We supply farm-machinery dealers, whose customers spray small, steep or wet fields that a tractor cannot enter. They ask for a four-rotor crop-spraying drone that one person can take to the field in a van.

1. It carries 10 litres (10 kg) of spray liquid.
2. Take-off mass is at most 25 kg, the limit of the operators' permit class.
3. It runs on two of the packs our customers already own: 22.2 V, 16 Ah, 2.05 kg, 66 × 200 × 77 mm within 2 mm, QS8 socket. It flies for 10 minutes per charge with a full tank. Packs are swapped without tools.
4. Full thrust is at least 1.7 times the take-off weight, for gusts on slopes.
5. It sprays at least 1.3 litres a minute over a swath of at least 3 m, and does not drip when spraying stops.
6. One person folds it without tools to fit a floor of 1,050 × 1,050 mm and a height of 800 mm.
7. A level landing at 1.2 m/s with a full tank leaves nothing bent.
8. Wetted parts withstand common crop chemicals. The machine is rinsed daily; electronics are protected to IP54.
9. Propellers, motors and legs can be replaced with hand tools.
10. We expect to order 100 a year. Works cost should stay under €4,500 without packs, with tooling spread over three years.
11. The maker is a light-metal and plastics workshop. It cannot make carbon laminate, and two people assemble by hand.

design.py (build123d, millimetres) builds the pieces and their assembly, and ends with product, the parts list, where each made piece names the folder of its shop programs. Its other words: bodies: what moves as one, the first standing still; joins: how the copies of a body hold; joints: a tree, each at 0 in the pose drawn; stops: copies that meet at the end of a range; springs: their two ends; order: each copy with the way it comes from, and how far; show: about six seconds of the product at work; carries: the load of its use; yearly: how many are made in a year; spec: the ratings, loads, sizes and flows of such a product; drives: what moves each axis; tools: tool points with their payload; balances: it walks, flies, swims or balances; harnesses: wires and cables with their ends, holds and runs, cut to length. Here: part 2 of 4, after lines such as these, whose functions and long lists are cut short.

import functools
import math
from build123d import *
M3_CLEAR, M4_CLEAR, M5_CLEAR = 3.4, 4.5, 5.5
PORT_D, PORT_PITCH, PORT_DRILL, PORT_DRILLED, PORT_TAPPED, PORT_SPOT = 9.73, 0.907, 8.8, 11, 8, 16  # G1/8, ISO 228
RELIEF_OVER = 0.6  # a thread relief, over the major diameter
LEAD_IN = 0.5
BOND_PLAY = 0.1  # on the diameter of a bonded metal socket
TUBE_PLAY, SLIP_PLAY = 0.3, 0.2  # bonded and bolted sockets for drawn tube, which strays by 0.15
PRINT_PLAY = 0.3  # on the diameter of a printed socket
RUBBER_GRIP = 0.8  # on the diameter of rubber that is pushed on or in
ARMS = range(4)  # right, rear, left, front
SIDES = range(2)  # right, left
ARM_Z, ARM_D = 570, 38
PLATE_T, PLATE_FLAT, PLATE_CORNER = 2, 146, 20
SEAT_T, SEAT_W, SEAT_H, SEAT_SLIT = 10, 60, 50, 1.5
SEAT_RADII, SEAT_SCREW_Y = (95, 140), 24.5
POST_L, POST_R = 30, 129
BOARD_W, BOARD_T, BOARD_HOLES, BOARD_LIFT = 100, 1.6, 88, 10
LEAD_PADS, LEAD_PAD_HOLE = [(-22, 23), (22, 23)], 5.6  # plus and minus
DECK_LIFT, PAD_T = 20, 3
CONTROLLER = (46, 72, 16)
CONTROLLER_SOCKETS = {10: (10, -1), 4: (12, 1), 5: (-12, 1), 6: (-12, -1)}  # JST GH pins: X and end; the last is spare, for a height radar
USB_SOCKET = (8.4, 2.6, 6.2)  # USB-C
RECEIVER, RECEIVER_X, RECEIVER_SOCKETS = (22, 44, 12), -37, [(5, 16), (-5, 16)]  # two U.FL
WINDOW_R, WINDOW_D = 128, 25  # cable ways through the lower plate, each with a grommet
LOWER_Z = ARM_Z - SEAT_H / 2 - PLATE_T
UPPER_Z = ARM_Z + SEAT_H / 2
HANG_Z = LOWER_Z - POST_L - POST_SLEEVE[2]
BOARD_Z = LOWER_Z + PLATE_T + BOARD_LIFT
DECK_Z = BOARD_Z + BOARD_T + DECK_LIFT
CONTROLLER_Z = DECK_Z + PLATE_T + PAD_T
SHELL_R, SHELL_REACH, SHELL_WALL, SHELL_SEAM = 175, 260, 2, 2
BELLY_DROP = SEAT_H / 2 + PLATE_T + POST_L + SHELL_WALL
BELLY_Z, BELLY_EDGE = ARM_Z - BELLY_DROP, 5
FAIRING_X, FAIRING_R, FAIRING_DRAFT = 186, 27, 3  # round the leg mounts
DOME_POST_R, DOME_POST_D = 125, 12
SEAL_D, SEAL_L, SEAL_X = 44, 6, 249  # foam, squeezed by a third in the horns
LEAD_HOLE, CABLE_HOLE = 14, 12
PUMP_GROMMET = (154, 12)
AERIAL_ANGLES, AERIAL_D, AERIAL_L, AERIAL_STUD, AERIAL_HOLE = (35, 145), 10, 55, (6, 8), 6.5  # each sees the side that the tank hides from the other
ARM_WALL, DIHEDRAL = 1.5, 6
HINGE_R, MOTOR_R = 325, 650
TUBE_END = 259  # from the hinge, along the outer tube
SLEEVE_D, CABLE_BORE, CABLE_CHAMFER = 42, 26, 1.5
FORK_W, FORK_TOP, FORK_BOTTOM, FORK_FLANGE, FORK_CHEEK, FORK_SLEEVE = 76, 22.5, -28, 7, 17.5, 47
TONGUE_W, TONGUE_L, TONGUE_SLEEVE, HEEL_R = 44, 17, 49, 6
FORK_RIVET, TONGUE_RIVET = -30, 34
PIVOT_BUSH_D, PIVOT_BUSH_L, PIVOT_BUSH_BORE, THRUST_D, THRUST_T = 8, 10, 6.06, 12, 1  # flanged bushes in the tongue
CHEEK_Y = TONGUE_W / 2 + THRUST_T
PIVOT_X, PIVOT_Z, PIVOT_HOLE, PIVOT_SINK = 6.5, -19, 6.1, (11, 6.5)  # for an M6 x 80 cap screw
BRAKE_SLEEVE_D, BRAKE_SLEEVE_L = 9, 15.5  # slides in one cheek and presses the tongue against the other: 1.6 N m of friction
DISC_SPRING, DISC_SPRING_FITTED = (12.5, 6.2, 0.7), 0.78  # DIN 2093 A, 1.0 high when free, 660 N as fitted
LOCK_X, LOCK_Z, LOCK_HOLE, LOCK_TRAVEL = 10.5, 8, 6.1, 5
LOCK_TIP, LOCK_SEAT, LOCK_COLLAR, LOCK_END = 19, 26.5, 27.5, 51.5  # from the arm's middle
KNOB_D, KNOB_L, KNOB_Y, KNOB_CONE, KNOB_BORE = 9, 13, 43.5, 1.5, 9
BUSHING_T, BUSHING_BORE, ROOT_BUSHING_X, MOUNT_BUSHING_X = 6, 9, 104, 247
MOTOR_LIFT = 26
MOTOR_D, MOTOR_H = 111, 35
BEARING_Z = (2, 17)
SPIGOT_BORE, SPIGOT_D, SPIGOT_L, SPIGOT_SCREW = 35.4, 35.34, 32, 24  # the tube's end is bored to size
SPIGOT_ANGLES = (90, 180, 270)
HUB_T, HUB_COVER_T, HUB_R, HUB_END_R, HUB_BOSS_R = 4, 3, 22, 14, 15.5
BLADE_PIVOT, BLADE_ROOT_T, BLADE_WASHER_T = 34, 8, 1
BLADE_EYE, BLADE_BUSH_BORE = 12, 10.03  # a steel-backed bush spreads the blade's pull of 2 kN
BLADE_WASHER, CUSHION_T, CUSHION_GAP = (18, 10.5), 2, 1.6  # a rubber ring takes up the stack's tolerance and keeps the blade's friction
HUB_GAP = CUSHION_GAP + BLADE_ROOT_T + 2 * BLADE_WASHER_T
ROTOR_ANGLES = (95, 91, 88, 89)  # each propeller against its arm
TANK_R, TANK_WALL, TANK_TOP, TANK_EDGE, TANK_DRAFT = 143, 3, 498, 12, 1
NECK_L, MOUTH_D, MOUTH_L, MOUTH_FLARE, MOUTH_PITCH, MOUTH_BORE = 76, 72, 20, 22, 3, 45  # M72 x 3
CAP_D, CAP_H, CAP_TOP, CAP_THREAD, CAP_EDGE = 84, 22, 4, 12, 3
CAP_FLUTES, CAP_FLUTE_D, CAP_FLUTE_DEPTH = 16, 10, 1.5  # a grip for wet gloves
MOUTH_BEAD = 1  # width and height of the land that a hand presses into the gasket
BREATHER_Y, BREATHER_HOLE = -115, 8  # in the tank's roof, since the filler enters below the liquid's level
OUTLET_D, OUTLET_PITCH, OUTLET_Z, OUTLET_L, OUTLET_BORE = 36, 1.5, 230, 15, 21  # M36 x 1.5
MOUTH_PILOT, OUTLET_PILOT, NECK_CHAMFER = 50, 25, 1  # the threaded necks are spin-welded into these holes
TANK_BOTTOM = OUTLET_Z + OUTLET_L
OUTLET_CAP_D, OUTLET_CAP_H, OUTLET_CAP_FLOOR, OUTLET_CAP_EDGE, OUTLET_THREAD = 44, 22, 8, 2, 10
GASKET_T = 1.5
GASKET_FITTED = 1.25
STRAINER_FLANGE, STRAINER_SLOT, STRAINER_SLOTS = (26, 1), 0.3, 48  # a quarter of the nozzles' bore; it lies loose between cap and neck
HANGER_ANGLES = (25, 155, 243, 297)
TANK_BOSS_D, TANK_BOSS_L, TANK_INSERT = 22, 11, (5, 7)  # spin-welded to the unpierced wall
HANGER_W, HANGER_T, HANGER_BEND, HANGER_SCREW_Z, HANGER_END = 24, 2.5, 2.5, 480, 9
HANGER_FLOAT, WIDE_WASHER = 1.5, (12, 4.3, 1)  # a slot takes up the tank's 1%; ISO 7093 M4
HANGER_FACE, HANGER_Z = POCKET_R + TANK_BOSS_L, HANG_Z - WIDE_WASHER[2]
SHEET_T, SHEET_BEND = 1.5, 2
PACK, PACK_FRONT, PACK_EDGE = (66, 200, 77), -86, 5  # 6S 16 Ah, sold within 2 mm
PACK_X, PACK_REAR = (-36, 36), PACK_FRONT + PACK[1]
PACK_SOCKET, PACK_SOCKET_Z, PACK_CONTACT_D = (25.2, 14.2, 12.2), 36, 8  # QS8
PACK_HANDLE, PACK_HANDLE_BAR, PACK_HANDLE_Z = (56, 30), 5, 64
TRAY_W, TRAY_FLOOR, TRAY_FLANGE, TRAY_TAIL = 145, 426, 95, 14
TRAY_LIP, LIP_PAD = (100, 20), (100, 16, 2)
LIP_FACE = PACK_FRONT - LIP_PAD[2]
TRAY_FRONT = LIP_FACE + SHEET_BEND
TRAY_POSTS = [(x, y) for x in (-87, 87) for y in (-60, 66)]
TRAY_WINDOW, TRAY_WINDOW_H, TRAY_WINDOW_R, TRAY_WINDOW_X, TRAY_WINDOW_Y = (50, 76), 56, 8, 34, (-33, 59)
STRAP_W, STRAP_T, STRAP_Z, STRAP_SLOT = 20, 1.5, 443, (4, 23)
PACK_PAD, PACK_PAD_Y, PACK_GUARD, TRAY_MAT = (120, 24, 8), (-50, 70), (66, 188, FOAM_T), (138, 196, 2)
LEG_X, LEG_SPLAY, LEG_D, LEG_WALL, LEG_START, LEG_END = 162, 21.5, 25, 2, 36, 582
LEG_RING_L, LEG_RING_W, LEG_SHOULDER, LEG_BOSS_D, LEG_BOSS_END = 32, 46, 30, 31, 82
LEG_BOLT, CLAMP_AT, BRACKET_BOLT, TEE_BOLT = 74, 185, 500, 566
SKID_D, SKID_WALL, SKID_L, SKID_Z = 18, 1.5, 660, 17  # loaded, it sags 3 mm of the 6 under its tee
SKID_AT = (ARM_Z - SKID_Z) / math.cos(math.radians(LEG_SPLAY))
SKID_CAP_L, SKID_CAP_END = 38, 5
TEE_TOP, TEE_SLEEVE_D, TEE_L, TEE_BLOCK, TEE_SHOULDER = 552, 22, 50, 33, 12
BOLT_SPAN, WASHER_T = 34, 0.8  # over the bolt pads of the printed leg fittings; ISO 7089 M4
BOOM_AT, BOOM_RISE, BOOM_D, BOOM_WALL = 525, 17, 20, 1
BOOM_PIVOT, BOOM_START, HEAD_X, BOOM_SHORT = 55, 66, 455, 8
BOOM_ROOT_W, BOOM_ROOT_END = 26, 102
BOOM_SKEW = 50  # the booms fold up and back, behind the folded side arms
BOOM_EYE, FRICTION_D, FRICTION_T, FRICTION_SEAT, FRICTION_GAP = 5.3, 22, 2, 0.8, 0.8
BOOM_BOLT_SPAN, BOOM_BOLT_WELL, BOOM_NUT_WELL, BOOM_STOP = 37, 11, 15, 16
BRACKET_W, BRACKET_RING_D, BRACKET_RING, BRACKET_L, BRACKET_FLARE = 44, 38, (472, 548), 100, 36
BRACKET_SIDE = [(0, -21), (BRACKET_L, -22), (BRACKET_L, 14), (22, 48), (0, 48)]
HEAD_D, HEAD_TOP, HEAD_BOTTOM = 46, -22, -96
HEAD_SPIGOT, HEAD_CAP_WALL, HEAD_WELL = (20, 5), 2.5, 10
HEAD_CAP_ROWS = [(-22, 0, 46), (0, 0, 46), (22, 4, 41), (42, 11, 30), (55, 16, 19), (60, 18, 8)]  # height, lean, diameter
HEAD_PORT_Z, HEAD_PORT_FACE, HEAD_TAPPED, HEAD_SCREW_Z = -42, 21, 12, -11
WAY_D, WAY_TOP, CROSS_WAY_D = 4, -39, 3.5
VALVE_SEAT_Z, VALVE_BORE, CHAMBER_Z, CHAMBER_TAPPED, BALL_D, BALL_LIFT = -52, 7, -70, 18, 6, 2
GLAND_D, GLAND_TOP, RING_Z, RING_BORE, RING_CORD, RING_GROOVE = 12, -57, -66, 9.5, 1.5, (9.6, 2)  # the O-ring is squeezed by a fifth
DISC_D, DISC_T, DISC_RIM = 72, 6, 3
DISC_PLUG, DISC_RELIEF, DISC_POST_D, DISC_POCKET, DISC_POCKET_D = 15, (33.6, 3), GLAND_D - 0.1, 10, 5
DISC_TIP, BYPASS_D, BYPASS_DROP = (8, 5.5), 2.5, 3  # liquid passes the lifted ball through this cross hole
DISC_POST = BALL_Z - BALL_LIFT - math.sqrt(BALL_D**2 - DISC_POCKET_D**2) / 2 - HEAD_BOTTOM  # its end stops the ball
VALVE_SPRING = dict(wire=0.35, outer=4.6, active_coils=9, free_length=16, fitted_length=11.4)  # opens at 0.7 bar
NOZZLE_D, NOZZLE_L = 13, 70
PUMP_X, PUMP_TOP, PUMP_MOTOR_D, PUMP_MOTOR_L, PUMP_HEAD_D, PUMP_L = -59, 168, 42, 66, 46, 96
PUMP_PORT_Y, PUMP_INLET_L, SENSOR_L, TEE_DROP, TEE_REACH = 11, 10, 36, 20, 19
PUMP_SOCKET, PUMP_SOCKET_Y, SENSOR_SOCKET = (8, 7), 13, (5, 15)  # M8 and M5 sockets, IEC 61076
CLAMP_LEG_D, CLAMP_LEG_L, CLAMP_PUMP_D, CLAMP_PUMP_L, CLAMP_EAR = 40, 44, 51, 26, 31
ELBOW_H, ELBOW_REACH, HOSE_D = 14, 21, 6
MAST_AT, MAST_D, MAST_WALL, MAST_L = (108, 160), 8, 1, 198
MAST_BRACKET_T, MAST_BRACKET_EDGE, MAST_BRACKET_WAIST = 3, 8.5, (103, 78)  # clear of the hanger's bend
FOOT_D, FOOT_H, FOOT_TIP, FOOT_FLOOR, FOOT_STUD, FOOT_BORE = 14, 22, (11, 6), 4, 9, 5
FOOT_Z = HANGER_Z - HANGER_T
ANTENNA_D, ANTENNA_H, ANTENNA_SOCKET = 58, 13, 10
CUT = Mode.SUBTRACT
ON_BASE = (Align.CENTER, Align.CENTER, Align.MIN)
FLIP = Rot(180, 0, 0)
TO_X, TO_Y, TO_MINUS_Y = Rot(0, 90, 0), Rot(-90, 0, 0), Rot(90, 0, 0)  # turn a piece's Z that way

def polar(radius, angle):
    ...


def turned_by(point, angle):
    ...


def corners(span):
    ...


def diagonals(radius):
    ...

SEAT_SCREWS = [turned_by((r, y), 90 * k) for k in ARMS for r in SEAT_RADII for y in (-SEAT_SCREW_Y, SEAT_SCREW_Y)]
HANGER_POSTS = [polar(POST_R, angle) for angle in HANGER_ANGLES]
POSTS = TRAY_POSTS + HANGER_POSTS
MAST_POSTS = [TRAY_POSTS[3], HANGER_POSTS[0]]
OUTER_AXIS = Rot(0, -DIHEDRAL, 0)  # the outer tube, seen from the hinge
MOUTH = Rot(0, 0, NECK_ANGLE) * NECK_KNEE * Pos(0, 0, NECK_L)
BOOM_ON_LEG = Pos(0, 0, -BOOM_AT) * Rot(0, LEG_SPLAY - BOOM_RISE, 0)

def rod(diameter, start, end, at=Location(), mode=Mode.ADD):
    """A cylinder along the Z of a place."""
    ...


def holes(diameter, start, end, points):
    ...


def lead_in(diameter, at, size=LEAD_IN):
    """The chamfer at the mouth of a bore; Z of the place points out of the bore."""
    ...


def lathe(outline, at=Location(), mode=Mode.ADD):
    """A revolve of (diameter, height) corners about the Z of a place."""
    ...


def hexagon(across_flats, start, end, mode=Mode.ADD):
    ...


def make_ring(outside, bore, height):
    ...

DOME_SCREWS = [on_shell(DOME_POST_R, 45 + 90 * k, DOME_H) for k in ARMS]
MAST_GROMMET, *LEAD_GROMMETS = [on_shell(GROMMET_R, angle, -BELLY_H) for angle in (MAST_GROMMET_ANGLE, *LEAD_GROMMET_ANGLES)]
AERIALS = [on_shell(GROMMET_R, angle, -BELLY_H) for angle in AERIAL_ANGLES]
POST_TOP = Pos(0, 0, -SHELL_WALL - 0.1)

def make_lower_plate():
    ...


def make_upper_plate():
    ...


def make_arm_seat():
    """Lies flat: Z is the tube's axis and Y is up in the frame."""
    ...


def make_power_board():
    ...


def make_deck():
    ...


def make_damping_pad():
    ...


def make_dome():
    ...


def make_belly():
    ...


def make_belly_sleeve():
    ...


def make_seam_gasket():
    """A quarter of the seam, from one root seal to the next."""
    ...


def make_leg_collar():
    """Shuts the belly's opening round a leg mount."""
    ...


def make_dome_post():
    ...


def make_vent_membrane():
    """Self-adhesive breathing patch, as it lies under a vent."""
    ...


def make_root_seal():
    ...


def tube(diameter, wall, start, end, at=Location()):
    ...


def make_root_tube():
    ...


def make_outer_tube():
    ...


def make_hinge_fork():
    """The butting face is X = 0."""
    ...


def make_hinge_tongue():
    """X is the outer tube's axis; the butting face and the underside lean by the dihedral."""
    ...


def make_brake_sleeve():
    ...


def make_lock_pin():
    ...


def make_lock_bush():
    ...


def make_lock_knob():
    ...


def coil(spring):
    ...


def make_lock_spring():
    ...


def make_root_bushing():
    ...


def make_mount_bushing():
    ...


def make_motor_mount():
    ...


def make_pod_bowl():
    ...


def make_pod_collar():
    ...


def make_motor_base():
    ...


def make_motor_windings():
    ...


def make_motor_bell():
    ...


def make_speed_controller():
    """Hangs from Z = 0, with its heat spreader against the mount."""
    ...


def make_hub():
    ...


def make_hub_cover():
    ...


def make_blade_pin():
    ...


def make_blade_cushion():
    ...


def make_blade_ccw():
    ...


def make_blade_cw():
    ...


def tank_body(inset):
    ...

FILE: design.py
TANK_BOSSES = [Rot(0, 0, angle) * Pos(HANGER_FACE, 0, HANGER_SCREW_Z) * TO_X for angle in HANGER_ANGLES]
BREATHER = Pos(0, BREATHER_Y, TANK_TOP)


def make_tank():
    with BuildPart() as tank:
        add(tank_body(0))
        add(tank_body(TANK_WALL), mode=CUT)
        rod(MOUTH_PILOT, -MOUTH_L - 2 * TANK_WALL, 0, MOUTH, CUT)
        rod(OUTLET_PILOT, OUTLET_Z, TANK_BOTTOM + 2 * TANK_WALL, mode=CUT)
        rod(BREATHER_HOLE, -2 * TANK_WALL, 1, BREATHER, CUT)
    return tank.part


def make_tank_boss():
    """The hanger's seat is Z = 0."""
    with BuildPart() as boss:
        rod(TANK_BOSS_D, -TANK_BOSS_L, 0)
        chamfer(boss.edges().sort_by(Axis.Z)[-1], LEAD_IN)
        rod(TANK_INSERT[0] + 1, -TANK_BOSS_L, 0, mode=CUT)  # heat-set insert
    return boss.part


def make_breather():
    with BuildPart() as breather:
        lathe([(3, -TANK_WALL - 3), (BREATHER_HOLE - 1, -TANK_WALL - 3), (BREATHER_HOLE + 2, -TANK_WALL), (BREATHER_HOLE, -TANK_WALL), (BREATHER_HOLE, 0),
               (14, 0), (14, 4), (12, 5), (0, 5), (0, 3.8), (3, 3.8)])
        rod(2.5, -8, 8, Pos(0, 0, 2.2) * TO_X, CUT)
    return breather.part


def threaded_neck(diameter, length, pilot, bore, bead=0):
    """The sealing face is Z = 0."""
    with BuildPart() as neck:
        rod(diameter, -length, -bead)
        chamfer(neck.edges().filter_by(GeomType.CIRCLE), NECK_CHAMFER)
        rod(pilot, -length - TANK_WALL, -length)
        if bead:
            lathe([(0, 0), (bore + 2 * bead, 0), (bore + 4 * bead, -bead), (0, -bead)])
        rod(bore, -length - TANK_WALL, 0, mode=CUT)
    return neck.part


def make_filler_neck():
    return threaded_neck(MOUTH_D, MOUTH_L, MOUTH_PILOT, MOUTH_BORE, MOUTH_BEAD)


def make_outlet_neck():
    return threaded_neck(OUTLET_D, OUTLET_L, OUTLET_PILOT, OUTLET_BORE)


def make_filler_cap():
    """The sealing face is Z = 0."""
    rim = CAP_TOP - CAP_H
    with BuildPart() as cap:
        lathe([(0, 0), (MOUTH_D + RELIEF_OVER, 0), (MOUTH_D + RELIEF_OVER, rim + CAP_THREAD), (MOUTH_D, rim + CAP_THREAD), (MOUTH_D, rim), (CAP_D, rim), (CAP_D, CAP_TOP), (0, CAP_TOP)])
        fillet(cap.edges().sort_by(Axis.Z)[-1], CAP_EDGE)
        with PolarLocations((CAP_D + CAP_FLUTE_D) / 2 - CAP_FLUTE_DEPTH, CAP_FLUTES):
            Cylinder(CAP_FLUTE_D / 2, 2 * CAP_H, mode=CUT)
    return cap.part


def make_outlet_cap():
    rim = OUTLET_CAP_H - OUTLET_CAP_FLOOR
    with BuildPart() as cap:
        rod(OUTLET_CAP_D, -OUTLET_CAP_FLOOR, rim)
        chamfer(cap.edges().sort_by(Axis.Z)[0], OUTLET_CAP_EDGE)
        rod(OUTLET_D, 0, rim, mode=CUT)
        rod(OUTLET_D + RELIEF_OVER, 0, rim - OUTLET_THREAD, mode=CUT)  # thread relief
        rod(PORT_D, -OUTLET_CAP_FLOOR, 0, mode=CUT)
    return cap.part


def make_filler_gasket():
    return make_ring(MOUTH_D + RELIEF_OVER + RUBBER_GRIP, MOUTH_BORE - 6, GASKET_T)


def make_outlet_gasket():
    return make_ring(OUTLET_D - 1, STRAINER_FLANGE[0] + 1, GASKET_T)


def make_tank_hanger():
    """Its top face is Z = 0, and X runs out from the tank's axis."""
    screw = HANGER_SCREW_Z - HANGER_Z
    outside = HANGER_FACE + HANGER_T
    with BuildPart() as hanger:
        with BuildSketch(Plane.XZ) as side:
            Polygon((POST_R - HANGER_END, 0), (POST_R - HANGER_END, -HANGER_T), (HANGER_FACE, -HANGER_T), (HANGER_FACE, screw - HANGER_END),
                    (outside, screw - HANGER_END), (outside, 0), align=None)
            fillet(side.vertices().sort_by_distance((outside, 0))[0], HANGER_BEND + HANGER_T)
            fillet(side.vertices().sort_by_distance((HANGER_FACE, -HANGER_T))[0], HANGER_BEND)
        extrude(amount=HANGER_W / 2, both=True)
        with BuildSketch():
            with Locations((POST_R, 0)):
                SlotCenterToCenter(2 * HANGER_FLOAT, M4_CLEAR)
        extrude(amount=-HANGER_T, mode=CUT)
        rod(M5_CLEAR, HANGER_FACE, outside, Pos(0, 0, screw) * TO_X, CUT)
    return hanger.part


# Battery


def make_battery_tray():
    """The floor's upper face is Z = 0."""
    wall, high, t = TRAY_W / 2, HANG_Z - TRAY_FLOOR, SHEET_T
    with BuildPart() as tray:
        with BuildSketch(Plane.XZ.offset(-TRAY_FRONT)) as hat:
            Polygon((0, 0), (0, -t), (wall + t, -t), (wall + t, high - t), (TRAY_FLANGE, high - t), (TRAY_FLANGE, high), (wall, high), (wall, 0), align=None)
            for corner, radius in (((wall + t, -t), SHEET_BEND + t), ((wall, high), SHEET_BEND + t), ((wall, 0), SHEET_BEND), ((wall + t, high - t), SHEET_BEND)):
                fillet(hat.vertices().sort_by_distance(corner)[0], radius)
            mirror(about=Plane.YZ)
        extrude(amount=PACK_REAR + TRAY_TAIL - TRAY_FRONT, dir=(0, 1, 0))
        with BuildSketch(Plane.YZ):
            with Locations((TRAY_FRONT, SHEET_BEND)):
                Circle(SHEET_BEND + t)
                Circle(SHEET_BEND, mode=CUT)
                Rectangle(10, 10, align=Align.MAX, mode=Mode.INTERSECT)
            with Locations((LIP_FACE, SHEET_BEND)):
                Rectangle(t, TRAY_LIP[1] - SHEET_BEND, align=(Align.MAX, Align.MIN))
        extrude(amount=TRAY_LIP[0] / 2, both=True)
        with BuildSketch():
            with Locations(*[(x, y) for x in (-TRAY_WINDOW_X, TRAY_WINDOW_X) for y in TRAY_WINDOW_Y]):
                RectangleRounded(*TRAY_WINDOW, TRAY_WINDOW_R)
        extrude(amount=-t, mode=CUT)
        with BuildSketch(Plane.YZ):
            with Locations(*[(y, high / 2) for y in TRAY_WINDOW_Y]):
                RectangleRounded(TRAY_WINDOW[1], TRAY_WINDOW_H, TRAY_WINDOW_R)
            with Locations((PACK_REAR + STRAP_T, STRAP_Z - TRAY_FLOOR)):
                RectangleRounded(*STRAP_SLOT, 1)
        extrude(amount=TRAY_W, both=True, mode=CUT)
        holes(M4_CLEAR, high - t, high, TRAY_POSTS)
    return tray.part


def make_battery_strap():
    """A hook-and-loop band behind the packs, through the slots and round the tails of the tray's walls."""
    inside = (TRAY_W + 2 * SHEET_T + 0.6, TRAY_TAIL - 3)
    with BuildPart() as strap:
        with BuildSketch():
            with Locations((0, -STRAP_T / 2)):
                RectangleRounded(inside[0] + 2 * STRAP_T, inside[1] + 3 * STRAP_T, STRAP_T)
            Rectangle(*inside, mode=CUT)
        extrude(amount=STRAP_W / 2, both=True)
    return strap.part


def foam_pad(width, length, thickness):
    with BuildPart() as pad:
        with BuildSketch():
            RectangleRounded(width, length, 4)
        extrude(amount=thickness)
    return pad.part


def make_pack_pad():
    return foam_pad(*PACK_PAD)


def make_pack_guard():
    return foam_pad(*PACK_GUARD)


def make_lip_pad():
    return foam_pad(*LIP_PAD)


def make_tray_mat():
    return foam_pad(*TRAY_MAT)


def make_case(size, edge):
    """A cased unit that stands on Z = 0."""
    with BuildPart() as case:
        Box(*size, align=ON_BASE)
        fillet(case.edges().filter_by(Axis.Y), edge)
    return case.part


def make_pack():
    """Its round nose lifts the pads; the handle and the socket face the rear."""
    (width, reach), bar = PACK_HANDLE, PACK_HANDLE_BAR
    with BuildPart() as pack:
        Box(*PACK, align=ON_BASE)
        fillet(pack.edges().filter_by(lambda edge: edge.center().Y < 1), PACK_EDGE)
        with BuildSketch(Plane.XY.offset(PACK_HANDLE_Z)):
            with Locations((0, PACK[1] / 2)):
                RectangleRounded(width, 2 * reach, 2 * bar)
                RectangleRounded(width - 2 * bar, 2 * (reach - bar), bar, mode=CUT)
        extrude(amount=bar, both=True)
        with Locations((0, (PACK[1] - PACK_SOCKET[1]) / 2, PACK_SOCKET_Z)):
            Box(*PACK_SOCKET, mode=CUT)
            with GridLocations(PACK_SOCKET[0] / 2, 0, 2, 1):
                Cylinder(PACK_CONTACT_D / 2, PACK_SOCKET[1], rotation=(90, 0, 0))
    return pack.part


def make_flight_controller():
    with BuildPart() as controller:
        add(make_case(CONTROLLER, 2))
        for pins, (x, side) in CONTROLLER_SOCKETS.items():
            with Locations((x, side * CONTROLLER[1] / 2, CONTROLLER[2] / 2)):
                Box(1.25 * pins + 1.5, 6.4, 4.4, mode=CUT)
        with BuildSketch(Plane.YZ.offset(CONTROLLER[0] / 2)):
            with Locations((0, CONTROLLER[2] / 2)):
                SlotOverall(*USB_SOCKET[:2])
        extrude(amount=-USB_SOCKET[2], mode=CUT)
    return controller.part


# Legs; each piece but the skid and its cap lies in the leg's own frame, with Z up the leg


def cross_bolt_pad(at):
    rod(11, -BOLT_SPAN / 2, BOLT_SPAN / 2, at * TO_Y)
    for way in (-1, 1):
        rod(11, way * BOLT_SPAN / 2, way * BOLT_SPAN, at * TO_Y, CUT)
    rod(M4_CLEAR, -BOLT_SPAN, BOLT_SPAN, at * TO_Y, CUT)


def leg_mount_side():
    half_l, half_w, shoulder = LEG_RING_L / 2, LEG_RING_W / 2, LEG_BOSS_D / 2 + 1
    ring = [turned_by(corner, -LEG_SPLAY) for corner in ((half_l, half_w - 2), (half_l - 5, half_w), (-half_l, half_w), (-half_l, -half_w))]  # bevelled under the dome
    return [*ring, (-shoulder, -LEG_SHOULDER), (shoulder, -LEG_SHOULDER)]


def make_leg_mount():
    with BuildPart() as mount:
        with BuildSketch(Plane.XZ):
            Polygon(*leg_mount_side(), align=None)
        extrude(amount=LEG_RING_W / 2, both=True)
        rod(LEG_BOSS_D, -LEG_BOSS_END, -LEG_SHOULDER)
        rod(LEG_D + SLIP_PLAY, -LEG_BOSS_END, -LEG_START, mode=CUT)
        lead_in(LEG_D + SLIP_PLAY, Pos(0, 0, -LEG_BOSS_END) * FLIP)
        rod(ARM_D + TUBE_PLAY, -LEG_RING_W, LEG_RING_W, Rot(0, LEG_SPLAY, 0) * TO_X, CUT)
        rod(4, -LEG_RING_W, LEG_RING_W, TO_Y, CUT)
        rod(M4_CLEAR, -LEG_RING_W, LEG_RING_W, Pos(0, 0, -LEG_BOLT) * TO_Y, CUT)
    return mount.part


LEG_HOLES = (LEG_BOLT, CLAMP_AT, BRACKET_BOLT, TEE_BOLT)


def leg_tube(drilled):
    with BuildPart() as leg:
        tube(LEG_D, LEG_WALL, -LEG_END, -LEG_START)
        for down in drilled:
            rod(M4_CLEAR, -LEG_D, LEG_D, Pos(0, 0, -down) * TO_Y, CUT)
    return leg.part


def make_right_leg():
    return leg_tube(LEG_HOLES)


def make_left_leg():
    return leg_tube([down for down in LEG_HOLES if down != CLAMP_AT])


def make_skid_tee():
    """About the skid's axis, which is Y."""
    top, (x, z) = SKID_AT - TEE_TOP, polar(TEE_SLEEVE_D / 2, -45)
    with BuildPart() as tee:
        rod(TEE_SLEEVE_D, -TEE_L / 2, TEE_L / 2, TO_Y)
        with BuildSketch(Plane.XZ):
            Polygon((0, z), (x, z), (TEE_BLOCK / 2, z + TEE_BLOCK / 2 - x), (TEE_BLOCK / 2, TEE_SHOULDER), (0, TEE_SHOULDER), align=None)
            mirror(about=Plane.YZ)
        extrude(amount=TEE_BLOCK / 2, dir=(0, 1, 0), both=True)
        rod(LEG_BOSS_D, TEE_SHOULDER, top)
        rod(LEG_D + SLIP_PLAY, SKID_AT - LEG_END, top, mode=CUT)
        lead_in(LEG_D + SLIP_PLAY, Pos(0, 0, top))
        rod(M4_CLEAR, -TEE_L, TEE_L, Pos(0, 0, SKID_AT - TEE_BOLT) * TO_Y, CUT)
        rod(SKID_D + TUBE_PLAY, -TEE_L, TEE_L, TO_Y, CUT)
        for end in (TO_Y, TO_MINUS_Y):
            lead_in(SKID_D + TUBE_PLAY, end * Pos(0, 0, TEE_L / 2))
    return tee.part


def make_skid():
    with BuildPart() as skid:
        tube(SKID_D, SKID_WALL, -SKID_L / 2, SKID_L / 2)
    return skid.part


def make_skid_cap():
    """The tube's end is Z = 0."""
    mouth, grip = SKID_CAP_END - SKID_CAP_L, SKID_D - RUBBER_GRIP
    with BuildPart() as cap:
        lathe([(0, 0), (grip, 0), (grip, mouth + 1), (grip + 1.5, mouth), (SKID_D + 5, mouth), (2 * SKID_Z, -2), (2 * SKID_Z, SKID_CAP_END), (0, SKID_CAP_END)])
        fillet(cap.edges().sort_by(Axis.Z)[-1], 6)
    return cap.part


def make_pump_clamp():
    pump = Pos(PUMP_X, 0, 0)
    with BuildPart() as clamp:
        rod(CLAMP_LEG_D, -CLAMP_LEG_L / 2, CLAMP_LEG_L / 2)
        chamfer(clamp.edges().filter_by(GeomType.CIRCLE), 3)
        rod(CLAMP_PUMP_D, -CLAMP_PUMP_L / 2, CLAMP_PUMP_L / 2, pump)
        with Locations((PUMP_X / 2, 0, 0)):
            Box(-PUMP_X, 20, CLAMP_PUMP_L)
        with Locations((PUMP_X, CLAMP_EAR - 3, 0)):
            Box(14, 18, CLAMP_PUMP_L)
            Box(2, CLAMP_EAR, CLAMP_PUMP_L, mode=CUT)
        rod(M4_CLEAR, -10, 10, pump * Pos(0, CLAMP_EAR, 0) * TO_X, CUT)
        cross_bolt_pad(Location())
        rod(LEG_D + PRINT_PLAY, -CLAMP_LEG_L, CLAMP_LEG_L, mode=CUT)
        lead_in(LEG_D + PRINT_PLAY, Pos(0, 0, -CLAMP_LEG_L / 2) * FLIP)
        rod(PUMP_MOTOR_D + BOND_PLAY, -CLAMP_LEG_L, CLAMP_LEG_L, pump, CUT)
        lead_in(PUMP_MOTOR_D + BOND_PLAY, pump * Pos(0, 0, -CLAMP_PUMP_L / 2) * FLIP)
    return clamp.part


# Booms and spray heads


def make_right_boom_bracket():
    leg, skew, half = BOOM_ON_LEG.inverse(), Rot(-BOOM_SKEW, 0, 0), BOOM_ROOT_W / 2
    web, cheek, pivot = BOOM_PIVOT - half, half + FRICTION_GAP, skew * Pos(BOOM_PIVOT, 0, 0) * TO_Y
    floor, end = BOOM_PIVOT + BOOM_STOP, BRACKET_L + 1
    with BuildPart() as bracket:
        with BuildSketch(Plane.XZ) as side:
            Polygon(*BRACKET_SIDE, align=None)
            fillet(side.vertices().filter_by(lambda v: v.X > 0), 3)
        extrude(amount=BRACKET_W / 2, both=True)
        with BuildSketch():
            Polygon((0, BRACKET_RING_D / 2 - 1), (BRACKET_FLARE, BRACKET_W / 2), (0, BRACKET_W / 2), align=None)
            mirror(about=Plane.XZ)
        extrude(amount=BRACKET_L, both=True, mode=CUT)
        rod(BRACKET_RING_D, -BRACKET_RING[1], -BRACKET_RING[0], leg)
        with BuildSketch(Plane(skew * Plane.XZ.location)):  # the floor stops the spread boom, the web the folded one
            Polygon((web - 2, -half - 1), (floor, -half - 1), (floor, -half), (end, -half), (end, BRACKET_L), (web, BRACKET_L), (web, BOOM_STOP), (web - 2, BOOM_STOP), align=None)
        extrude(amount=cheek, both=True, mode=CUT)
        with BuildSketch(Plane(skew).offset(2 - half)):  # lead-in for the friction washers
            Polygon((floor, -cheek), (end, -cheek - 1), (end, cheek + 1), (floor, cheek), align=None)
        extrude(amount=BRACKET_L, mode=CUT)
        rod(BOOM_EYE, -BRACKET_W, BRACKET_W, pivot, CUT)
        rod(BOOM_BOLT_WELL, -BRACKET_L, -BOOM_BOLT_SPAN / 2, pivot, CUT)
        rod(BOOM_NUT_WELL, BOOM_BOLT_SPAN / 2, BRACKET_L, pivot, CUT)
        cross_bolt_pad(leg * Pos(0, 0, -BRACKET_BOLT))
        rod(LEG_D + PRINT_PLAY, -LEG_END, -CLAMP_AT, leg, CUT)
        lead_in(LEG_D + PRINT_PLAY, leg * Pos(0, 0, -BRACKET_RING[0]))
    return bracket.part


def make_left_boom_bracket():
    with BuildPart() as bracket:
        mirror(make_right_boom_bracket(), Plane.XZ)
    return bracket.part


def make_boom_root():
    """About its pivot."""
    length = BOOM_ROOT_END - BOOM_PIVOT
    with BuildPart() as root:
        with BuildSketch(Plane.XZ):
            Circle(BOOM_ROOT_W / 2)
            Rectangle(length, BOOM_ROOT_W, align=(Align.MIN, Align.CENTER))
        extrude(amount=BOOM_ROOT_W / 2, both=True)
        rod(BOOM_EYE, -BOOM_ROOT_W, BOOM_ROOT_W, TO_Y, CUT)
        for face in (TO_Y, TO_MINUS_Y):
            rod(FRICTION_D + 2 * PRINT_PLAY, BOOM_ROOT_W / 2 - FRICTION_SEAT, BOOM_ROOT_W, face, CUT)
        rod(BOOM_D + PRINT_PLAY, BOOM_START - BOOM_PIVOT, length, TO_X, CUT)
        lead_in(BOOM_D + PRINT_PLAY, Pos(length, 0, 0) * TO_X)
    return root.part


def make_friction_washer():
    return make_ring(FRICTION_D, BOOM_EYE, FRICTION_T)


def make_boom():
    with BuildPart() as boom:
        tube(BOOM_D, BOOM_WALL, BOOM_START, HEAD_X - BOOM_SHORT)
    return boom.part


def head_horn(inset, rows):
    with BuildPart() as horn:
        for height, lean, diameter in rows:
            with BuildSketch(Plane.XY.offset(height)):
                with Locations((lean, 0)):
                    Circle(diameter / 2 - inset)
        loft()
    return horn.part


def make_head_cap():
    socket = -HEAD_D / 2 - 12
    with BuildPart() as cap:
        add(head_horn(0, HEAD_CAP_ROWS))
        with BuildPart(mode=CUT):
            add(head_horn(HEAD_CAP_WALL, HEAD_CAP_ROWS[:-1]))
            rod(HEAD_SPIGOT[0] + 6, HEAD_TOP, HEAD_SCREW_Z, mode=CUT)
            rod(HEAD_WELL + 2 * HEAD_CAP_WALL, HEAD_TOP, HEAD_D * 2, mode=CUT)
        rod(BOOM_D + 7, socket, 0, TO_X)
        rod(BOOM_D + PRINT_PLAY, socket, -BOOM_SHORT, TO_X, CUT)
        lead_in(BOOM_D + PRINT_PLAY, Pos(socket, 0, 0) * TO_X * FLIP)
        rod(HEAD_SPIGOT[0] + PRINT_PLAY, HEAD_TOP, HEAD_TOP + HEAD_SPIGOT[1], mode=CUT)
        rod(M5_CLEAR, HEAD_TOP, 0, mode=CUT)
        rod(HEAD_WELL, HEAD_SCREW_Z, HEAD_D * 2, mode=CUT)
    return cap.part


def make_head_body():
    crown = HEAD_TOP + HEAD_SPIGOT[1]
    port = Pos(0, 0, HEAD_PORT_Z) * TO_Y
    with BuildPart() as body:
        rod(HEAD_D, HEAD_BOTTOM, HEAD_TOP)
        rod(HEAD_SPIGOT[0], HEAD_TOP, crown)
        chamfer(body.edges().sort_by(Axis.Z)[-1], LEAD_IN)
        rod(5, crown - HEAD_TAPPED, crown, mode=CUT)
        rod(4.2, crown - HEAD_TAPPED - 3, crown, mode=CUT)
        rod(OUTLET_D, HEAD_BOTTOM, HEAD_BOTTOM + CHAMBER_TAPPED, mode=CUT)
        rod(OUTLET_D - OUTLET_PITCH, HEAD_BOTTOM, CHAMBER_Z, mode=CUT)
        rod(OUTLET_D + RELIEF_OVER, HEAD_BOTTOM, HEAD_BOTTOM + DISC_RELIEF[1], mode=CUT)
        rod(GLAND_D, CHAMBER_Z, GLAND_TOP, mode=CUT)
        lead_in(GLAND_D, Pos(0, 0, CHAMBER_Z) * FLIP, 2 * LEAD_IN)
        rod(VALVE_BORE, GLAND_TOP, VALVE_SEAT_Z, mode=CUT)
        rod(WAY_D, VALVE_SEAT_Z, WAY_TOP, mode=CUT)
        rod(CROSS_WAY_D, 0, HEAD_D, port, CUT)
        rod(PORT_DRILL, HEAD_PORT_FACE - PORT_DRILLED, HEAD_D, port, CUT)
        rod(PORT_D, HEAD_PORT_FACE - PORT_TAPPED, HEAD_D, port, CUT)
        rod(PORT_SPOT, HEAD_PORT_FACE, HEAD_D, port, CUT)
    return body.part


def make_head_disc():
    """The face that seats on the body is Z = 0; the post seals in the body, so the threaded chamber stays dry."""
    shoulder, groove = DISC_POST - DISC_TIP[1], RING_Z - HEAD_BOTTOM - RING_GROOVE[1] / 2
    with BuildPart() as disc:
        lathe([(0, -DISC_T), (HEAD_D, -DISC_T), (DISC_D, -DISC_RIM), (DISC_D, -1), (DISC_D - 2, 0), (DISC_RELIEF[0], 0), DISC_RELIEF, (OUTLET_D, DISC_RELIEF[1]),
               (OUTLET_D, DISC_PLUG - 1), (OUTLET_D - 2, DISC_PLUG), (DISC_POST_D, DISC_PLUG), (DISC_POST_D, shoulder), (DISC_TIP[0], shoulder), (DISC_TIP[0], DISC_POST), (0, DISC_POST)])
        lathe([(RING_GROOVE[0], 0), (GLAND_D, 0), (GLAND_D, RING_GROOVE[1]), RING_GROOVE], Pos(0, 0, groove), CUT)
        rod(BYPASS_D, -GLAND_D, GLAND_D, Pos(0, 0, DISC_POST - BYPASS_DROP) * TO_Y, CUT)
        rod(DISC_POCKET_D, DISC_POST - DISC_POCKET, DISC_POST, mode=CUT)
        rod(CROSS_WAY_D, -DISC_T, DISC_POST, mode=CUT)
        rod(PORT_DRILL, -DISC_T, PORT_DRILLED - DISC_T, mode=CUT)
        rod(PORT_D, -DISC_T, PORT_TAPPED - DISC_T, mode=CUT)
    return disc.part


def make_valve_spring():
    return coil(VALVE_SPRING)


def port_stud():
    """A G1/8 stud below Z = 0 and its hexagon above."""
    hexagon(13, 0, 5)
    lathe([(0, 0), (PORT_D, 0), (PORT_D, -5.5), (PORT_D - 1, -6), (0, -6)])


def make_nozzle():
    with BuildPart() as nozzle:
        port_stud()
        lathe([(0, 5), (11, 5), (11, NOZZLE_L - 18), (NOZZLE_D + 1, NOZZLE_L - 16), (NOZZLE_D + 1, NOZZLE_L - 4), (8, NOZZLE_L), (0, NOZZLE_L)])
        rod(WAY_D, -6, NOZZLE_L - 2, mode=CUT)
        rod(1.2, 0, NOZZLE_L, mode=CUT)
    return nozzle.part


def make_elbow():
    outlet = Pos(0, 0, ELBOW_H) * TO_X
    with BuildPart() as elbow:
        port_stud()
        rod(12.8, 5, ELBOW_H + 6.4)
        fillet(elbow.edges().sort_by(Axis.Z)[-1], 2)
        lathe([(0, 0), (12, 0), (12, ELBOW_REACH - 2.5), (8, ELBOW_REACH - 2.5), (8, ELBOW_REACH - 1.4), (10, ELBOW_REACH - 1.4), (10, ELBOW_REACH), (0, ELBOW_REACH)], outlet)
        rod(4.2, -6, ELBOW_H + 2.5, mode=CUT)
        rod(WAY_D, 0, ELBOW_REACH, outlet, CUT)
    return elbow.part


def make_hose_tee():
    branches = Pos(0, 0, TEE_DROP) * TO_X
    with BuildPart() as tee:
        port_stud()
        rod(12, 5, TEE_DROP)
        rod(12.8, 2.5 - TEE_REACH, TEE_REACH - 2.5, branches)
        rod(10, -TEE_REACH, TEE_REACH, branches)
        rod(4.2, -TEE_REACH, TEE_REACH, branches, CUT)
        rod(WAY_D, -6, TEE_DROP, mode=CUT)
    return tee.part


def make_flow_sensor():
    with BuildPart() as sensor:
        port_stud()
        lathe([(0, 5), (14, 5), (20, 9), (20, SENSOR_L - 8), (15, SENSOR_L - 5), (15, SENSOR_L), (0, SENSOR_L)])
        tube(SENSOR_SOCKET[0], 0.6, 9, SENSOR_SOCKET[1], Pos(0, 0, SENSOR_L / 2) * TO_MINUS_Y)
        rod(WAY_D, -6, SENSOR_L, mode=CUT)
        rod(PORT_D, SENSOR_L - PORT_TAPPED, SENSOR_L, mode=CUT)
    return sensor.part


def make_strainer():
    with BuildPart() as strainer:
        lathe([(15, 0), (STRAINER_FLANGE[0], 0), STRAINER_FLANGE, (20.6, STRAINER_FLANGE[1]), (20.6, 3), (17, 4), (17, 40), (0, 40), (0, 39), (15, 39)])
        with Locations((0, 0, 5)):
            with PolarLocations(8, STRAINER_SLOTS):
                Box(4, STRAINER_SLOT, 32, align=ON_BASE, mode=CUT)
    return strainer.part


def make_pump():
    """Stands on its port face; the push-in inlet is at -Y, the tapped outlet at +Y."""
    head = PUMP_L - PUMP_MOTOR_L
    with BuildPart() as pump:
        lathe([(0, 0), (PUMP_HEAD_D - 4, 0), (PUMP_HEAD_D, 2), (PUMP_HEAD_D, head - 2), (PUMP_MOTOR_D, head), (PUMP_MOTOR_D, PUMP_L - 2), (PUMP_MOTOR_D - 4, PUMP_L),
               (14, PUMP_L), (13, PUMP_L + 3), (0, PUMP_L + 3)])
        lathe([(0, 16), (26, 16), (26, head), (5.06, head), (5.06, head + 6), (29, head + 6), (29, PUMP_L - 8), (5.06, PUMP_L - 8), (5.06, PUMP_L + 3), (0, PUMP_L + 3)], mode=CUT)
        tube(PUMP_SOCKET[0], 0.75, PUMP_L, PUMP_L + PUMP_SOCKET[1], Pos(0, PUMP_SOCKET_Y))
        rod(11, -PUMP_INLET_L, 0, Pos(0, -PUMP_PORT_Y))
        holes(WAY_D, -PUMP_INLET_L, 10, [(0, -PUMP_PORT_Y), (0, PUMP_PORT_Y)])
        holes(PORT_D, 0, PORT_TAPPED, [(0, PUMP_PORT_Y)])
        rod(32, 9.5, 14, mode=CUT)  # valve chamber under the diaphragm
    return pump.part


def make_pump_rotor():
    head = PUMP_L - PUMP_MOTOR_L
    with BuildPart() as rotor:
        rod(5, 18, PUMP_L + 2)
        rod(28, head + 6.1, PUMP_L - 16)  # armature
        rod(16, 18, 26, Pos(1.5, 0))  # eccentric
    return rotor.part


# Antenna


def make_mast_bracket():
    with BuildPart() as bracket:
        with BuildSketch():
            Polygon(*MAST_POSTS, MAST_BRACKET_WAIST, MAST_AT, align=None)
            offset(amount=MAST_BRACKET_EDGE)
            with Locations(*MAST_POSTS):
                Circle(M4_CLEAR / 2, mode=CUT)
            with Locations(MAST_AT):
                Circle(MAST_D / 2 + 0.2, mode=CUT)
        extrude(amount=MAST_BRACKET_T)
    return bracket.part


def make_mast_foot():
    with BuildPart() as foot:
        lathe([(0, -FOOT_STUD), (MAST_D - 1, -FOOT_STUD), (MAST_D, LEAD_IN - FOOT_STUD), (MAST_D, 0), (FOOT_D, 0), (FOOT_D, FOOT_H - FOOT_TIP[1]), (FOOT_TIP[0], FOOT_H), (0, FOOT_H)])
        rod(MAST_D + BOND_PLAY, FOOT_FLOOR, FOOT_H, mode=CUT)
        rod(FOOT_BORE, -FOOT_STUD, FOOT_H, mode=CUT)
    return foot.part


def make_mast():
    return make_ring(MAST_D, MAST_D - 2 * MAST_WALL, MAST_L)

def make_antenna():
    """The mast's end is Z = 0."""
    with BuildPart() as antenna:
        rod(ANTENNA_D, -2, ANTENNA_H - 2)
        fillet(antenna.edges().sort_by(Axis.Z)[-1], 7)
        chamfer(antenna.edges().sort_by(Axis.Z)[0], 2)
        rod(MAST_D + 4, -ANTENNA_SOCKET, 0)
        rod(MAST_D + BOND_PLAY, -ANTENNA_SOCKET, 0, mode=CUT)
    return antenna.part


def make_aerial():
    """Its shoulder on the belly is Z = 0."""
    stud, length = AERIAL_STUD
    with BuildPart() as aerial:
        lathe([(0, -length), (stud - 1, -length), (stud, LEAD_IN - length), (stud, 0), (AERIAL_D, 0), (AERIAL_D, 12), (AERIAL_D - 2, AERIAL_L), (0, AERIAL_L)])
        fillet(aerial.edges().sort_by(Axis.Z)[-1], 3)
    return aerial.part


# Standard parts

BUTTON_HEADS = {3: (5.7, 1.65, 2), 4: (7.6, 2.2, 2.5), 5: (9.5, 2.75, 3)}  # ISO 7380: diameter, height, key
LOCK_NUTS = {4: (7, 3.2, 5), 5: (8, 4.7, 6.2), 6: (10, 5.2, 7)}


def make_button_screw(d, length):
    head, height, key = BUTTON_HEADS[d]
    with BuildPart() as screw:
        with BuildSketch(Plane.XZ):
            with BuildLine():
                side = Polyline((0.65 * key, height), (0, height), (0, -length), (0.38 * d, -length), (d / 2, 0.12 * d - length), (d / 2, 0), (head / 2, 0), (head / 2, 0.15 * height))
                RadiusArc(side @ 1, side @ 0, -0.6 * head)
            make_face()
        revolve(axis=Axis.Z)
        hexagon(key, 0.35 * height, height, CUT)
    return screw.part


def make_cap_screw(d, length, head, key):
    with BuildPart() as screw:
        lathe([(0, d), (head - 1, d), (head, d - LEAD_IN), (head, 0), (d, 0), (d, 0.1 * d - length), (0.8 * d, -length), (0, -length)])
        hexagon(key, 0.45 * d, d, CUT)
    return screw.part


def make_countersunk_screw(d, length):
    with BuildPart() as screw:
        lathe([(0, 0), (2.24 * d, 0), (d, -0.62 * d), (d, 0.1 * d - length), (0.8 * d, -length), (0, -length)])
        hexagon(2.5, -1.8, 0, CUT)
    return screw.part


def make_tapping_screw(d, length):
    with BuildPart() as screw:
        lathe([(0, 0.83 * d), (1.27 * d, 0.83 * d), (1.9 * d, 0.48 * d), (1.9 * d, 0), (d, 0), (d, 0.8 * d - length), (0.2 * d, -length), (0, -length)])
        with Locations(Pos(0, 0, 0.4 * d), Pos(0, 0, 0.4 * d) * Rot(0, 0, 90)):
            Box(d, 0.25 * d, d, align=ON_BASE, mode=CUT)
    return screw.part


def make_lock_nut(d):
    flats, body, height = LOCK_NUTS[d]
    with BuildPart() as nut:
        hexagon(flats, 0, body)
        lathe([(0, body), (0.94 * flats, body), (0.8 * flats, height), (0, height)])
        rod(d, 0, height, mode=CUT)
    return nut.part


def make_standoff(d, flats, length, stud=0, pitch=0.5):
    with BuildPart() as standoff:
        rod(1.18 * flats, 0, length)
        chamfer(standoff.edges().filter_by(GeomType.CIRCLE), 0.08 * flats)
        with BuildSketch():
            RegularPolygon(flats / 2, 6, major_radius=False, rotation=30)
        extrude(amount=length, mode=Mode.INTERSECT)
        rod(d, length - stud if stud else 0, length, mode=CUT)
        if stud:
            rod(d - 1.3 * pitch, -1.5 * pitch, 0)
            rod(d, -stud, -1.5 * pitch)
            chamfer(standoff.edges().group_by(Axis.Z)[0], 0.6 * pitch)
    return standoff.part


def make_pivot_bush():
    """The flange stands on Z = 0."""
    end = THRUST_T - PIVOT_BUSH_L
    with BuildPart() as bush:
        lathe([(0, THRUST_T), (THRUST_D, THRUST_T), (THRUST_D, 0), (PIVOT_BUSH_D, 0), (PIVOT_BUSH_D, end + LEAD_IN), (PIVOT_BUSH_D - LEAD_IN, end), (0, end)])
        rod(PIVOT_BUSH_BORE, end, THRUST_T, mode=CUT)
    return bush.part


def make_disc_spring():
    """Its rim stands on Z = 0."""
    outside, bore, thickness = DISC_SPRING
    with BuildPart() as spring:
        lathe([(outside, 0), (outside, thickness), (bore, DISC_SPRING_FITTED), (bore, DISC_SPRING_FITTED - thickness)])
    return spring.part


def make_blind_rivet():
    back = (ARM_D - SLEEVE_D) / 2 - ARM_WALL - 0.15
    with BuildPart() as rivet:
        lathe([(2.45, 1.7), (5.4, 1.4), (8.4, 0.6), (8.4, 0), (4, 0), (4, back), (5.8, back - 0.8), (5.8, back - 1.8), (4.3, back - 4), (0, back - 4), (0, 0.5), (2.45, 0.5)])
    return rivet.part


def make_insert(d, length):
    with BuildPart() as insert:
        tube(d + 1, 0.5, -length, 0)
    return insert.part


def make_grommet(hole, bore, flange):
    """For a 2 mm panel below Z = 0."""
    waist = hole + (hole - bore) / 8
    with BuildPart() as grommet:
        lathe([(bore, 2), (flange - 2, 2), (flange, 0), (waist, 0), (waist, -SHELL_WALL), (waist + 2, -SHELL_WALL), (hole - 1, -SHELL_WALL - 2), (bore, -SHELL_WALL - 2)])
    return grommet.part


# Places

ROOTS = [Rot(0, 0, 90 * k) * Pos(0, 0, ARM_Z) for k in ARMS]
HINGES = [root * Pos(HINGE_R, 0, 0) for root in ROOTS]
OUTERS = [hinge * OUTER_AXIS for hinge in HINGES]
PIVOTS = [hinge * Pos(PIVOT_X, 0, PIVOT_Z) * TO_Y for hinge in HINGES]
BRAKES = [pivot * FLIP * Pos(0, 0, CHEEK_Y + BRAKE_SLEEVE_L + DISC_SPRING_FITTED) for pivot in PIVOTS]
LOCKS = [hinge * Pos(LOCK_X, 0, LOCK_Z) * TO_Y for hinge in HINGES]
MOTORS = [root * Pos(MOTOR_R, 0, MOTOR_LIFT) for root in ROOTS]
HUBS = [motor * Pos(0, 0, MOTOR_H) * Rot(0, 0, angle) for motor, angle in zip(MOTORS, ROTOR_ANGLES)]
BLADES = [[hub * Rot(0, 0, turn) * Pos(BLADE_PIVOT, 0, HUB_T + (CUSHION_GAP + HUB_GAP) / 2) for turn in (0, 180)] for hub in HUBS]
LEGS = [ROOTS[2 * side] * Pos(LEG_X, 0, 0) * Rot(0, -LEG_SPLAY, 0) for side in SIDES]
SKIDS = [leg * Pos(0, 0, -SKID_AT) for leg in LEGS]
BOOMS = [leg * BOOM_ON_LEG for leg in LEGS]
BOOM_ROOTS = [boom * Pos(BOOM_PIVOT, 0, 0) * Rot(skew, 0, 0) for boom, skew in zip(BOOMS, (-BOOM_SKEW, BOOM_SKEW))]
BOOM_PIVOTS = [root * turn for root, turn in zip(BOOM_ROOTS, (TO_MINUS_Y, TO_Y))]  # Z points to the bolt's head
HEADS = [boom * Pos(HEAD_X, 0, 0) * Rot(0, 0, 180 * side) for side, boom in enumerate(BOOMS)]  # both ports face the rear
HEAD_ELBOWS = [head * Pos(0, HEAD_PORT_FACE, HEAD_PORT_Z) * TO_Y * Rot(0, 0, turn) for head, turn in zip(HEADS, (190, -10))]
OUTLET = Pos(0, 0, OUTLET_Z - GASKET_FITTED)
OUTLET_ELBOW = OUTLET * Pos(0, 0, -OUTLET_CAP_FLOOR) * FLIP * Rot(0, 0, 10)
CLAMP = LEGS[0] * Pos(0, 0, -CLAMP_AT)
PINCH = CLAMP * Pos(PUMP_X, CLAMP_EAR, 0) * TO_X
PUMP = LEGS[0] * Pos(PUMP_X, 0, -PUMP_TOP - PUMP_L)
SENSOR = PUMP * Pos(0, PUMP_PORT_Y, 0) * FLIP
TEE = SENSOR * Pos(0, 0, SENSOR_L)
WASHERED_BOLTS = (LEG_BOLT, TEE_BOLT)
CROSS_BOLTS = [(leg * Pos(0, 0, -down) * TO_Y, LEG_BOSS_D + 2 * WASHER_T if down in WASHERED_BOLTS else BOLT_SPAN) for leg in LEGS for down in (LEG_BOLT, BRACKET_BOLT, TEE_BOLT)]
CROSS_BOLTS.append((CLAMP * TO_MINUS_Y, BOLT_SPAN))
MAST = Pos(*MAST_AT, FOOT_Z)
HUB_TOP = HUB_T + HUB_GAP + HUB_COVER_T

if __name__ == "__main__":
    screw = functools.cache(make_button_screw)
    arm_seat, root_tube, outer_tube, root_seal = make_arm_seat(), make_root_tube(), make_outer_tube(), make_root_seal()
    hinge_fork, hinge_tongue, hinge_bolt, rivet = make_hinge_fork(), make_hinge_tongue(), make_cap_screw(6, 80, 10, 5), make_blind_rivet()
    pivot_bush, brake_sleeve, disc_spring, nut_m6 = make_pivot_bush(), make_brake_sleeve(), make_disc_spring(), make_lock_nut(6)
    lock_pin, lock_bush, lock_knob, lock_spring = make_lock_pin(), make_lock_bush(), make_lock_knob(), make_lock_spring()
    root_bushing, mount_bushing = make_root_bushing(), make_mount_bushing()
    motor_mount, pod_bowl, pod_collar, speed_controller = make_motor_mount(), make_pod_bowl(), make_pod_collar(), make_speed_controller()
    motor_base, motor_windings, motor_bell, bearing = make_motor_base(), make_motor_windings(), make_motor_bell(), make_ring(24, 12, 6)
    hub, hub_cover, blade_cw, blade_ccw = make_hub(), make_hub_cover(), make_blade_cw(), make_blade_ccw()
    blade_pin, blade_bush = make_blade_pin(), make_ring(BLADE_EYE + 0.04, BLADE_BUSH_BORE, BLADE_ROOT_T)
    wide_washer, blade_washer, friction_washer = make_ring(*WIDE_WASHER), make_ring(*BLADE_WASHER, BLADE_WASHER_T), make_friction_washer()
    motor_screw, collar_screw, nut_m4, nut_m5 = make_countersunk_screw(4, 12), make_tapping_screw(2.2, 9.5), make_lock_nut(4), make_lock_nut(5)
    post, board_standoff, deck_standoff = make_standoff(4, 7, POST_L), make_standoff(3, 5.5, BOARD_LIFT), make_standoff(3, 5.5, DECK_LIFT, 6)
    dome_post, insert, vent_membrane, tank_hanger = make_dome_post(), make_insert(3, 4), make_vent_membrane(), make_tank_hanger()
    tank_boss, tank_insert, aerial, aerial_nut = make_tank_boss(), make_insert(*TANK_INSERT), make_aerial(), make_standoff(AERIAL_STUD[0], 10, 3)
    lead_grommet, cable_grommet, window_grommet, pack = make_grommet(LEAD_HOLE, 7, 19), make_grommet(CABLE_HOLE, 4, 16), make_grommet(WINDOW_D, 20, 30), make_pack()
    leg_mount, skid_tee, skid, skid_cap = make_leg_mount(), make_skid_tee(), make_skid(), make_skid_cap()
    boom_root, boom, head_cap = make_boom_root(), make_boom(), make_head_cap()
    head_body, head_disc, head_ring, nozzle, elbow = make_head_body(), make_head_disc(), Torus((RING_BORE + RING_CORD) / 2, RING_CORD / 2), make_nozzle(), make_elbow()
    valve_ball, valve_spring, pack_pad, pack_guard = Sphere(BALL_D / 2), make_valve_spring(), make_pack_pad(), make_pack_guard()
    belly_sleeve, seam_gasket, leg_collar = make_belly_sleeve(), make_seam_gasket(), make_leg_collar()
    blade_cushion, leg_washer = make_blade_cushion(), make_ring(9, 4.3, WASHER_T)

    assembly = Compound(children=[
        Pos(0, 0, LOWER_Z) * make_lower_plate(),  # Lower plate-1
        Pos(0, 0, UPPER_Z) * make_upper_plate(),  # Upper plate-1
        *[p * Pos(r - SEAT_T / 2, 0, 0) * Plane.YZ.location * arm_seat for p in ROOTS for r in SEAT_RADII],  # Arm seat
        *[Pos(x, y, LOWER_Z) * FLIP * screw(4, 10) for x, y in SEAT_SCREWS],  # Lower seat screw
        *[Pos(x, y, UPPER_Z + PLATE_T) * screw(4, 10) for x, y in SEAT_SCREWS[0::2]],  # Upper seat screw
        *[Pos(x, y, UPPER_Z + PLATE_T) * screw(4, 40) for x, y in SEAT_SCREWS[1::2]],  # Seat pinch screw
        *[p * Pos(SEAT_RADII[0], 0, SEAT_H / 2) * screw(4, 8) for p in ROOTS],  # Clocking screw
        *[Pos(x, y, LOWER_Z - POST_L) * post for x, y in POSTS],  # Belly standoff
        *[Pos(x, y, LOWER_Z + PLATE_T) * screw(4, 10) for x, y in POSTS],  # Standoff screw
        *[Pos(*at, HANG_Z - SHEET_T) * FLIP * screw(4, 10) for at in TRAY_POSTS[:3]],  # Belly screw
        *[Pos(*at, FOOT_Z - WIDE_WASHER[2]) * FLIP * screw(4, 14) for at in HANGER_POSTS[1:]],  # Hanger screw
        *[Pos(*at, HANGER_Z) * wide_washer for at in HANGER_POSTS],  # Hanger washer
        *[Pos(*at, FOOT_Z) * FLIP * wide_washer for at in HANGER_POSTS[1:]],  # Hanger washer
        *[Pos(*MAST_POSTS[0], FOOT_Z + i * WIDE_WASHER[2]) * wide_washer for i in range(2)],  # Mast bracket washer
        *[Pos(*at, FOOT_Z - MAST_BRACKET_T) * FLIP * screw(4, 16) for at in MAST_POSTS],  # Mast bracket screw
        *[Pos(x, y, BOARD_Z - BOARD_LIFT) * board_standoff for x, y in corners(BOARD_HOLES)],  # Board standoff
        *[Pos(x, y, LOWER_Z) * FLIP * screw(3, 6) for x, y in corners(BOARD_HOLES)],  # Board screw
        Pos(0, 0, BOARD_Z) * make_power_board(),  # Power board-1
        *[Pos(x, y, BOARD_Z + BOARD_T) * deck_standoff for x, y in corners(BOARD_HOLES)],  # Deck standoff
        Pos(0, 0, DECK_Z) * make_deck(),  # Deck-1
        *[Pos(x, y, DECK_Z + PLATE_T) * screw(3, 6) for x, y in corners(BOARD_HOLES)],  # Deck screw
        Pos(0, 0, DECK_Z + PLATE_T) * make_damping_pad(),  # Damping pad-1
        Pos(0, 0, CONTROLLER_Z) * make_flight_controller(),  # Flight controller-1
        Pos(RECEIVER_X, 0, DECK_Z + PLATE_T) * make_case(RECEIVER, 1),  # Receiver-1
        Pos(0, 0, ARM_Z) * make_dome(),  # Dome-1
        Pos(0, 0, ARM_Z) * make_belly(),  # Belly-1
        *[Pos(x, y, HANG_Z) * belly_sleeve for x, y in POSTS],  # Belly sleeve
        *[p * Pos(0, 0, -SHELL_SEAM / 2) * seam_gasket for p in ROOTS],  # Seam gasket
        *[p * Pos(FAIRING_X, 0, SHELL_WALL - BELLY_DROP) * leg_collar for p in ROOTS[0::2]],  # Leg collar
        *[p * vent_membrane for p in ROOTS],  # Vent membrane
        *[Rot(0, 0, 45 + 90 * k) * Pos(DOME_POST_R, 0, UPPER_Z + PLATE_T) * dome_post for k in ARMS],  # Dome post
        *[Pos(0, 0, ARM_Z) * p * POST_TOP * insert for p in DOME_SCREWS],  # Post insert
        *[Pos(x, y, UPPER_Z + PLATE_T) * FLIP * insert for x, y in diagonals(DOME_POST_R)],  # Post insert
        *[Pos(x, y, UPPER_Z) * FLIP * screw(3, 6) for x, y in diagonals(DOME_POST_R)],  # Post screw
        *[Pos(0, 0, ARM_Z) * p * screw(3, 8) for p in DOME_SCREWS],  # Dome screw
        *[Pos(0, 0, ARM_Z) * p * lead_grommet for p in LEAD_GROMMETS],  # Lead grommet
        *[Pos(x, y, LOWER_Z + PLATE_T) * lead_grommet for x, y in LEAD_PADS],  # Lead grommet
        *[Pos(x, y, LOWER_Z + PLATE_T) * window_grommet for x, y in diagonals(WINDOW_R)],  # Window grommet
        *[Pos(0, 0, ARM_Z) * p * aerial for p in AERIALS],  # Aerial
        *[Pos(0, 0, ARM_Z) * p * POST_TOP * FLIP * aerial_nut for p in AERIALS],  # Aerial nut
        Pos(*PUMP_GROMMET, BELLY_Z) * FLIP * cable_grommet,  # Cable grommet-1
        Pos(0, 0, ARM_Z) * MAST_GROMMET * cable_grommet,  # Cable grommet-2
        *[p * root_tube for p in ROOTS],  # Root tube
        *[p * Pos(SEAL_X, 0, 0) * TO_X * root_seal for p in ROOTS],  # Root seal
        *[p * Pos(ROOT_BUSHING_X, 0, 0) * TO_X * root_bushing for p in ROOTS],  # Root cable bush
        *[p * hinge_fork for p in HINGES],  # Hinge fork
        *[p * hinge_tongue for p in OUTERS],  # Hinge tongue
        *[p * Rot(turn, 0, 0) * Pos(FORK_RIVET, 0, SLEEVE_D / 2) * rivet for p in HINGES for turn in (0, 180)],  # Fork rivet
        *[p * Rot(turn, 0, 0) * Pos(TONGUE_RIVET, 0, SLEEVE_D / 2) * rivet for p in OUTERS for turn in (0, 180)],  # Tongue rivet
        *[p * Pos(0, 0, FORK_W / 2 - PIVOT_SINK[1]) * hinge_bolt for p in PIVOTS],  # Hinge bolt
        *[p * Rot(turn, 0, 0) * Pos(0, 0, TONGUE_W / 2) * pivot_bush for p in PIVOTS for turn in (0, 180)],  # Pivot bush
        *[p * FLIP * Pos(0, 0, CHEEK_Y) * brake_sleeve for p in PIVOTS],  # Brake sleeve
        *[p * Rot(turn, 0, 0) * disc_spring for p in BRAKES for turn in (180, 0)],  # Disc spring
        *[p * Pos(0, 0, DISC_SPRING_FITTED) * nut_m6 for p in BRAKES],  # Hinge nut
        *[p * lock_pin for p in LOCKS],  # Lock pin
        *[p * Pos(0, 0, LOCK_COLLAR) * lock_spring for p in LOCKS],  # Lock spring
        *[p * Pos(0, 0, FORK_W / 2) * lock_bush for p in LOCKS],  # Lock bush
        *[p * Pos(0, 0, KNOB_Y) * lock_knob for p in LOCKS],  # Lock knob
        *[p * outer_tube for p in OUTERS],  # Outer tube
        *[p * motor_mount for p in MOTORS],  # Motor mount
        *[p * Pos(MOUNT_BUSHING_X, 0, 0) * TO_X * mount_bushing for p in OUTERS],  # Mount cable bush
        *[p * Rot(turn, 0, 0) * Pos(TUBE_END - SPIGOT_SCREW, 0, ARM_D / 2) * screw(4, 6) for p in OUTERS for turn in SPIGOT_ANGLES],  # Mount screw
        *[p * motor_base for p in MOTORS],  # Motor base
        *[p * motor_windings for p in MOTORS],  # Motor windings
        *[p * Pos(0, 0, z) * bearing for p in MOTORS for z in BEARING_Z],  # Motor bearing
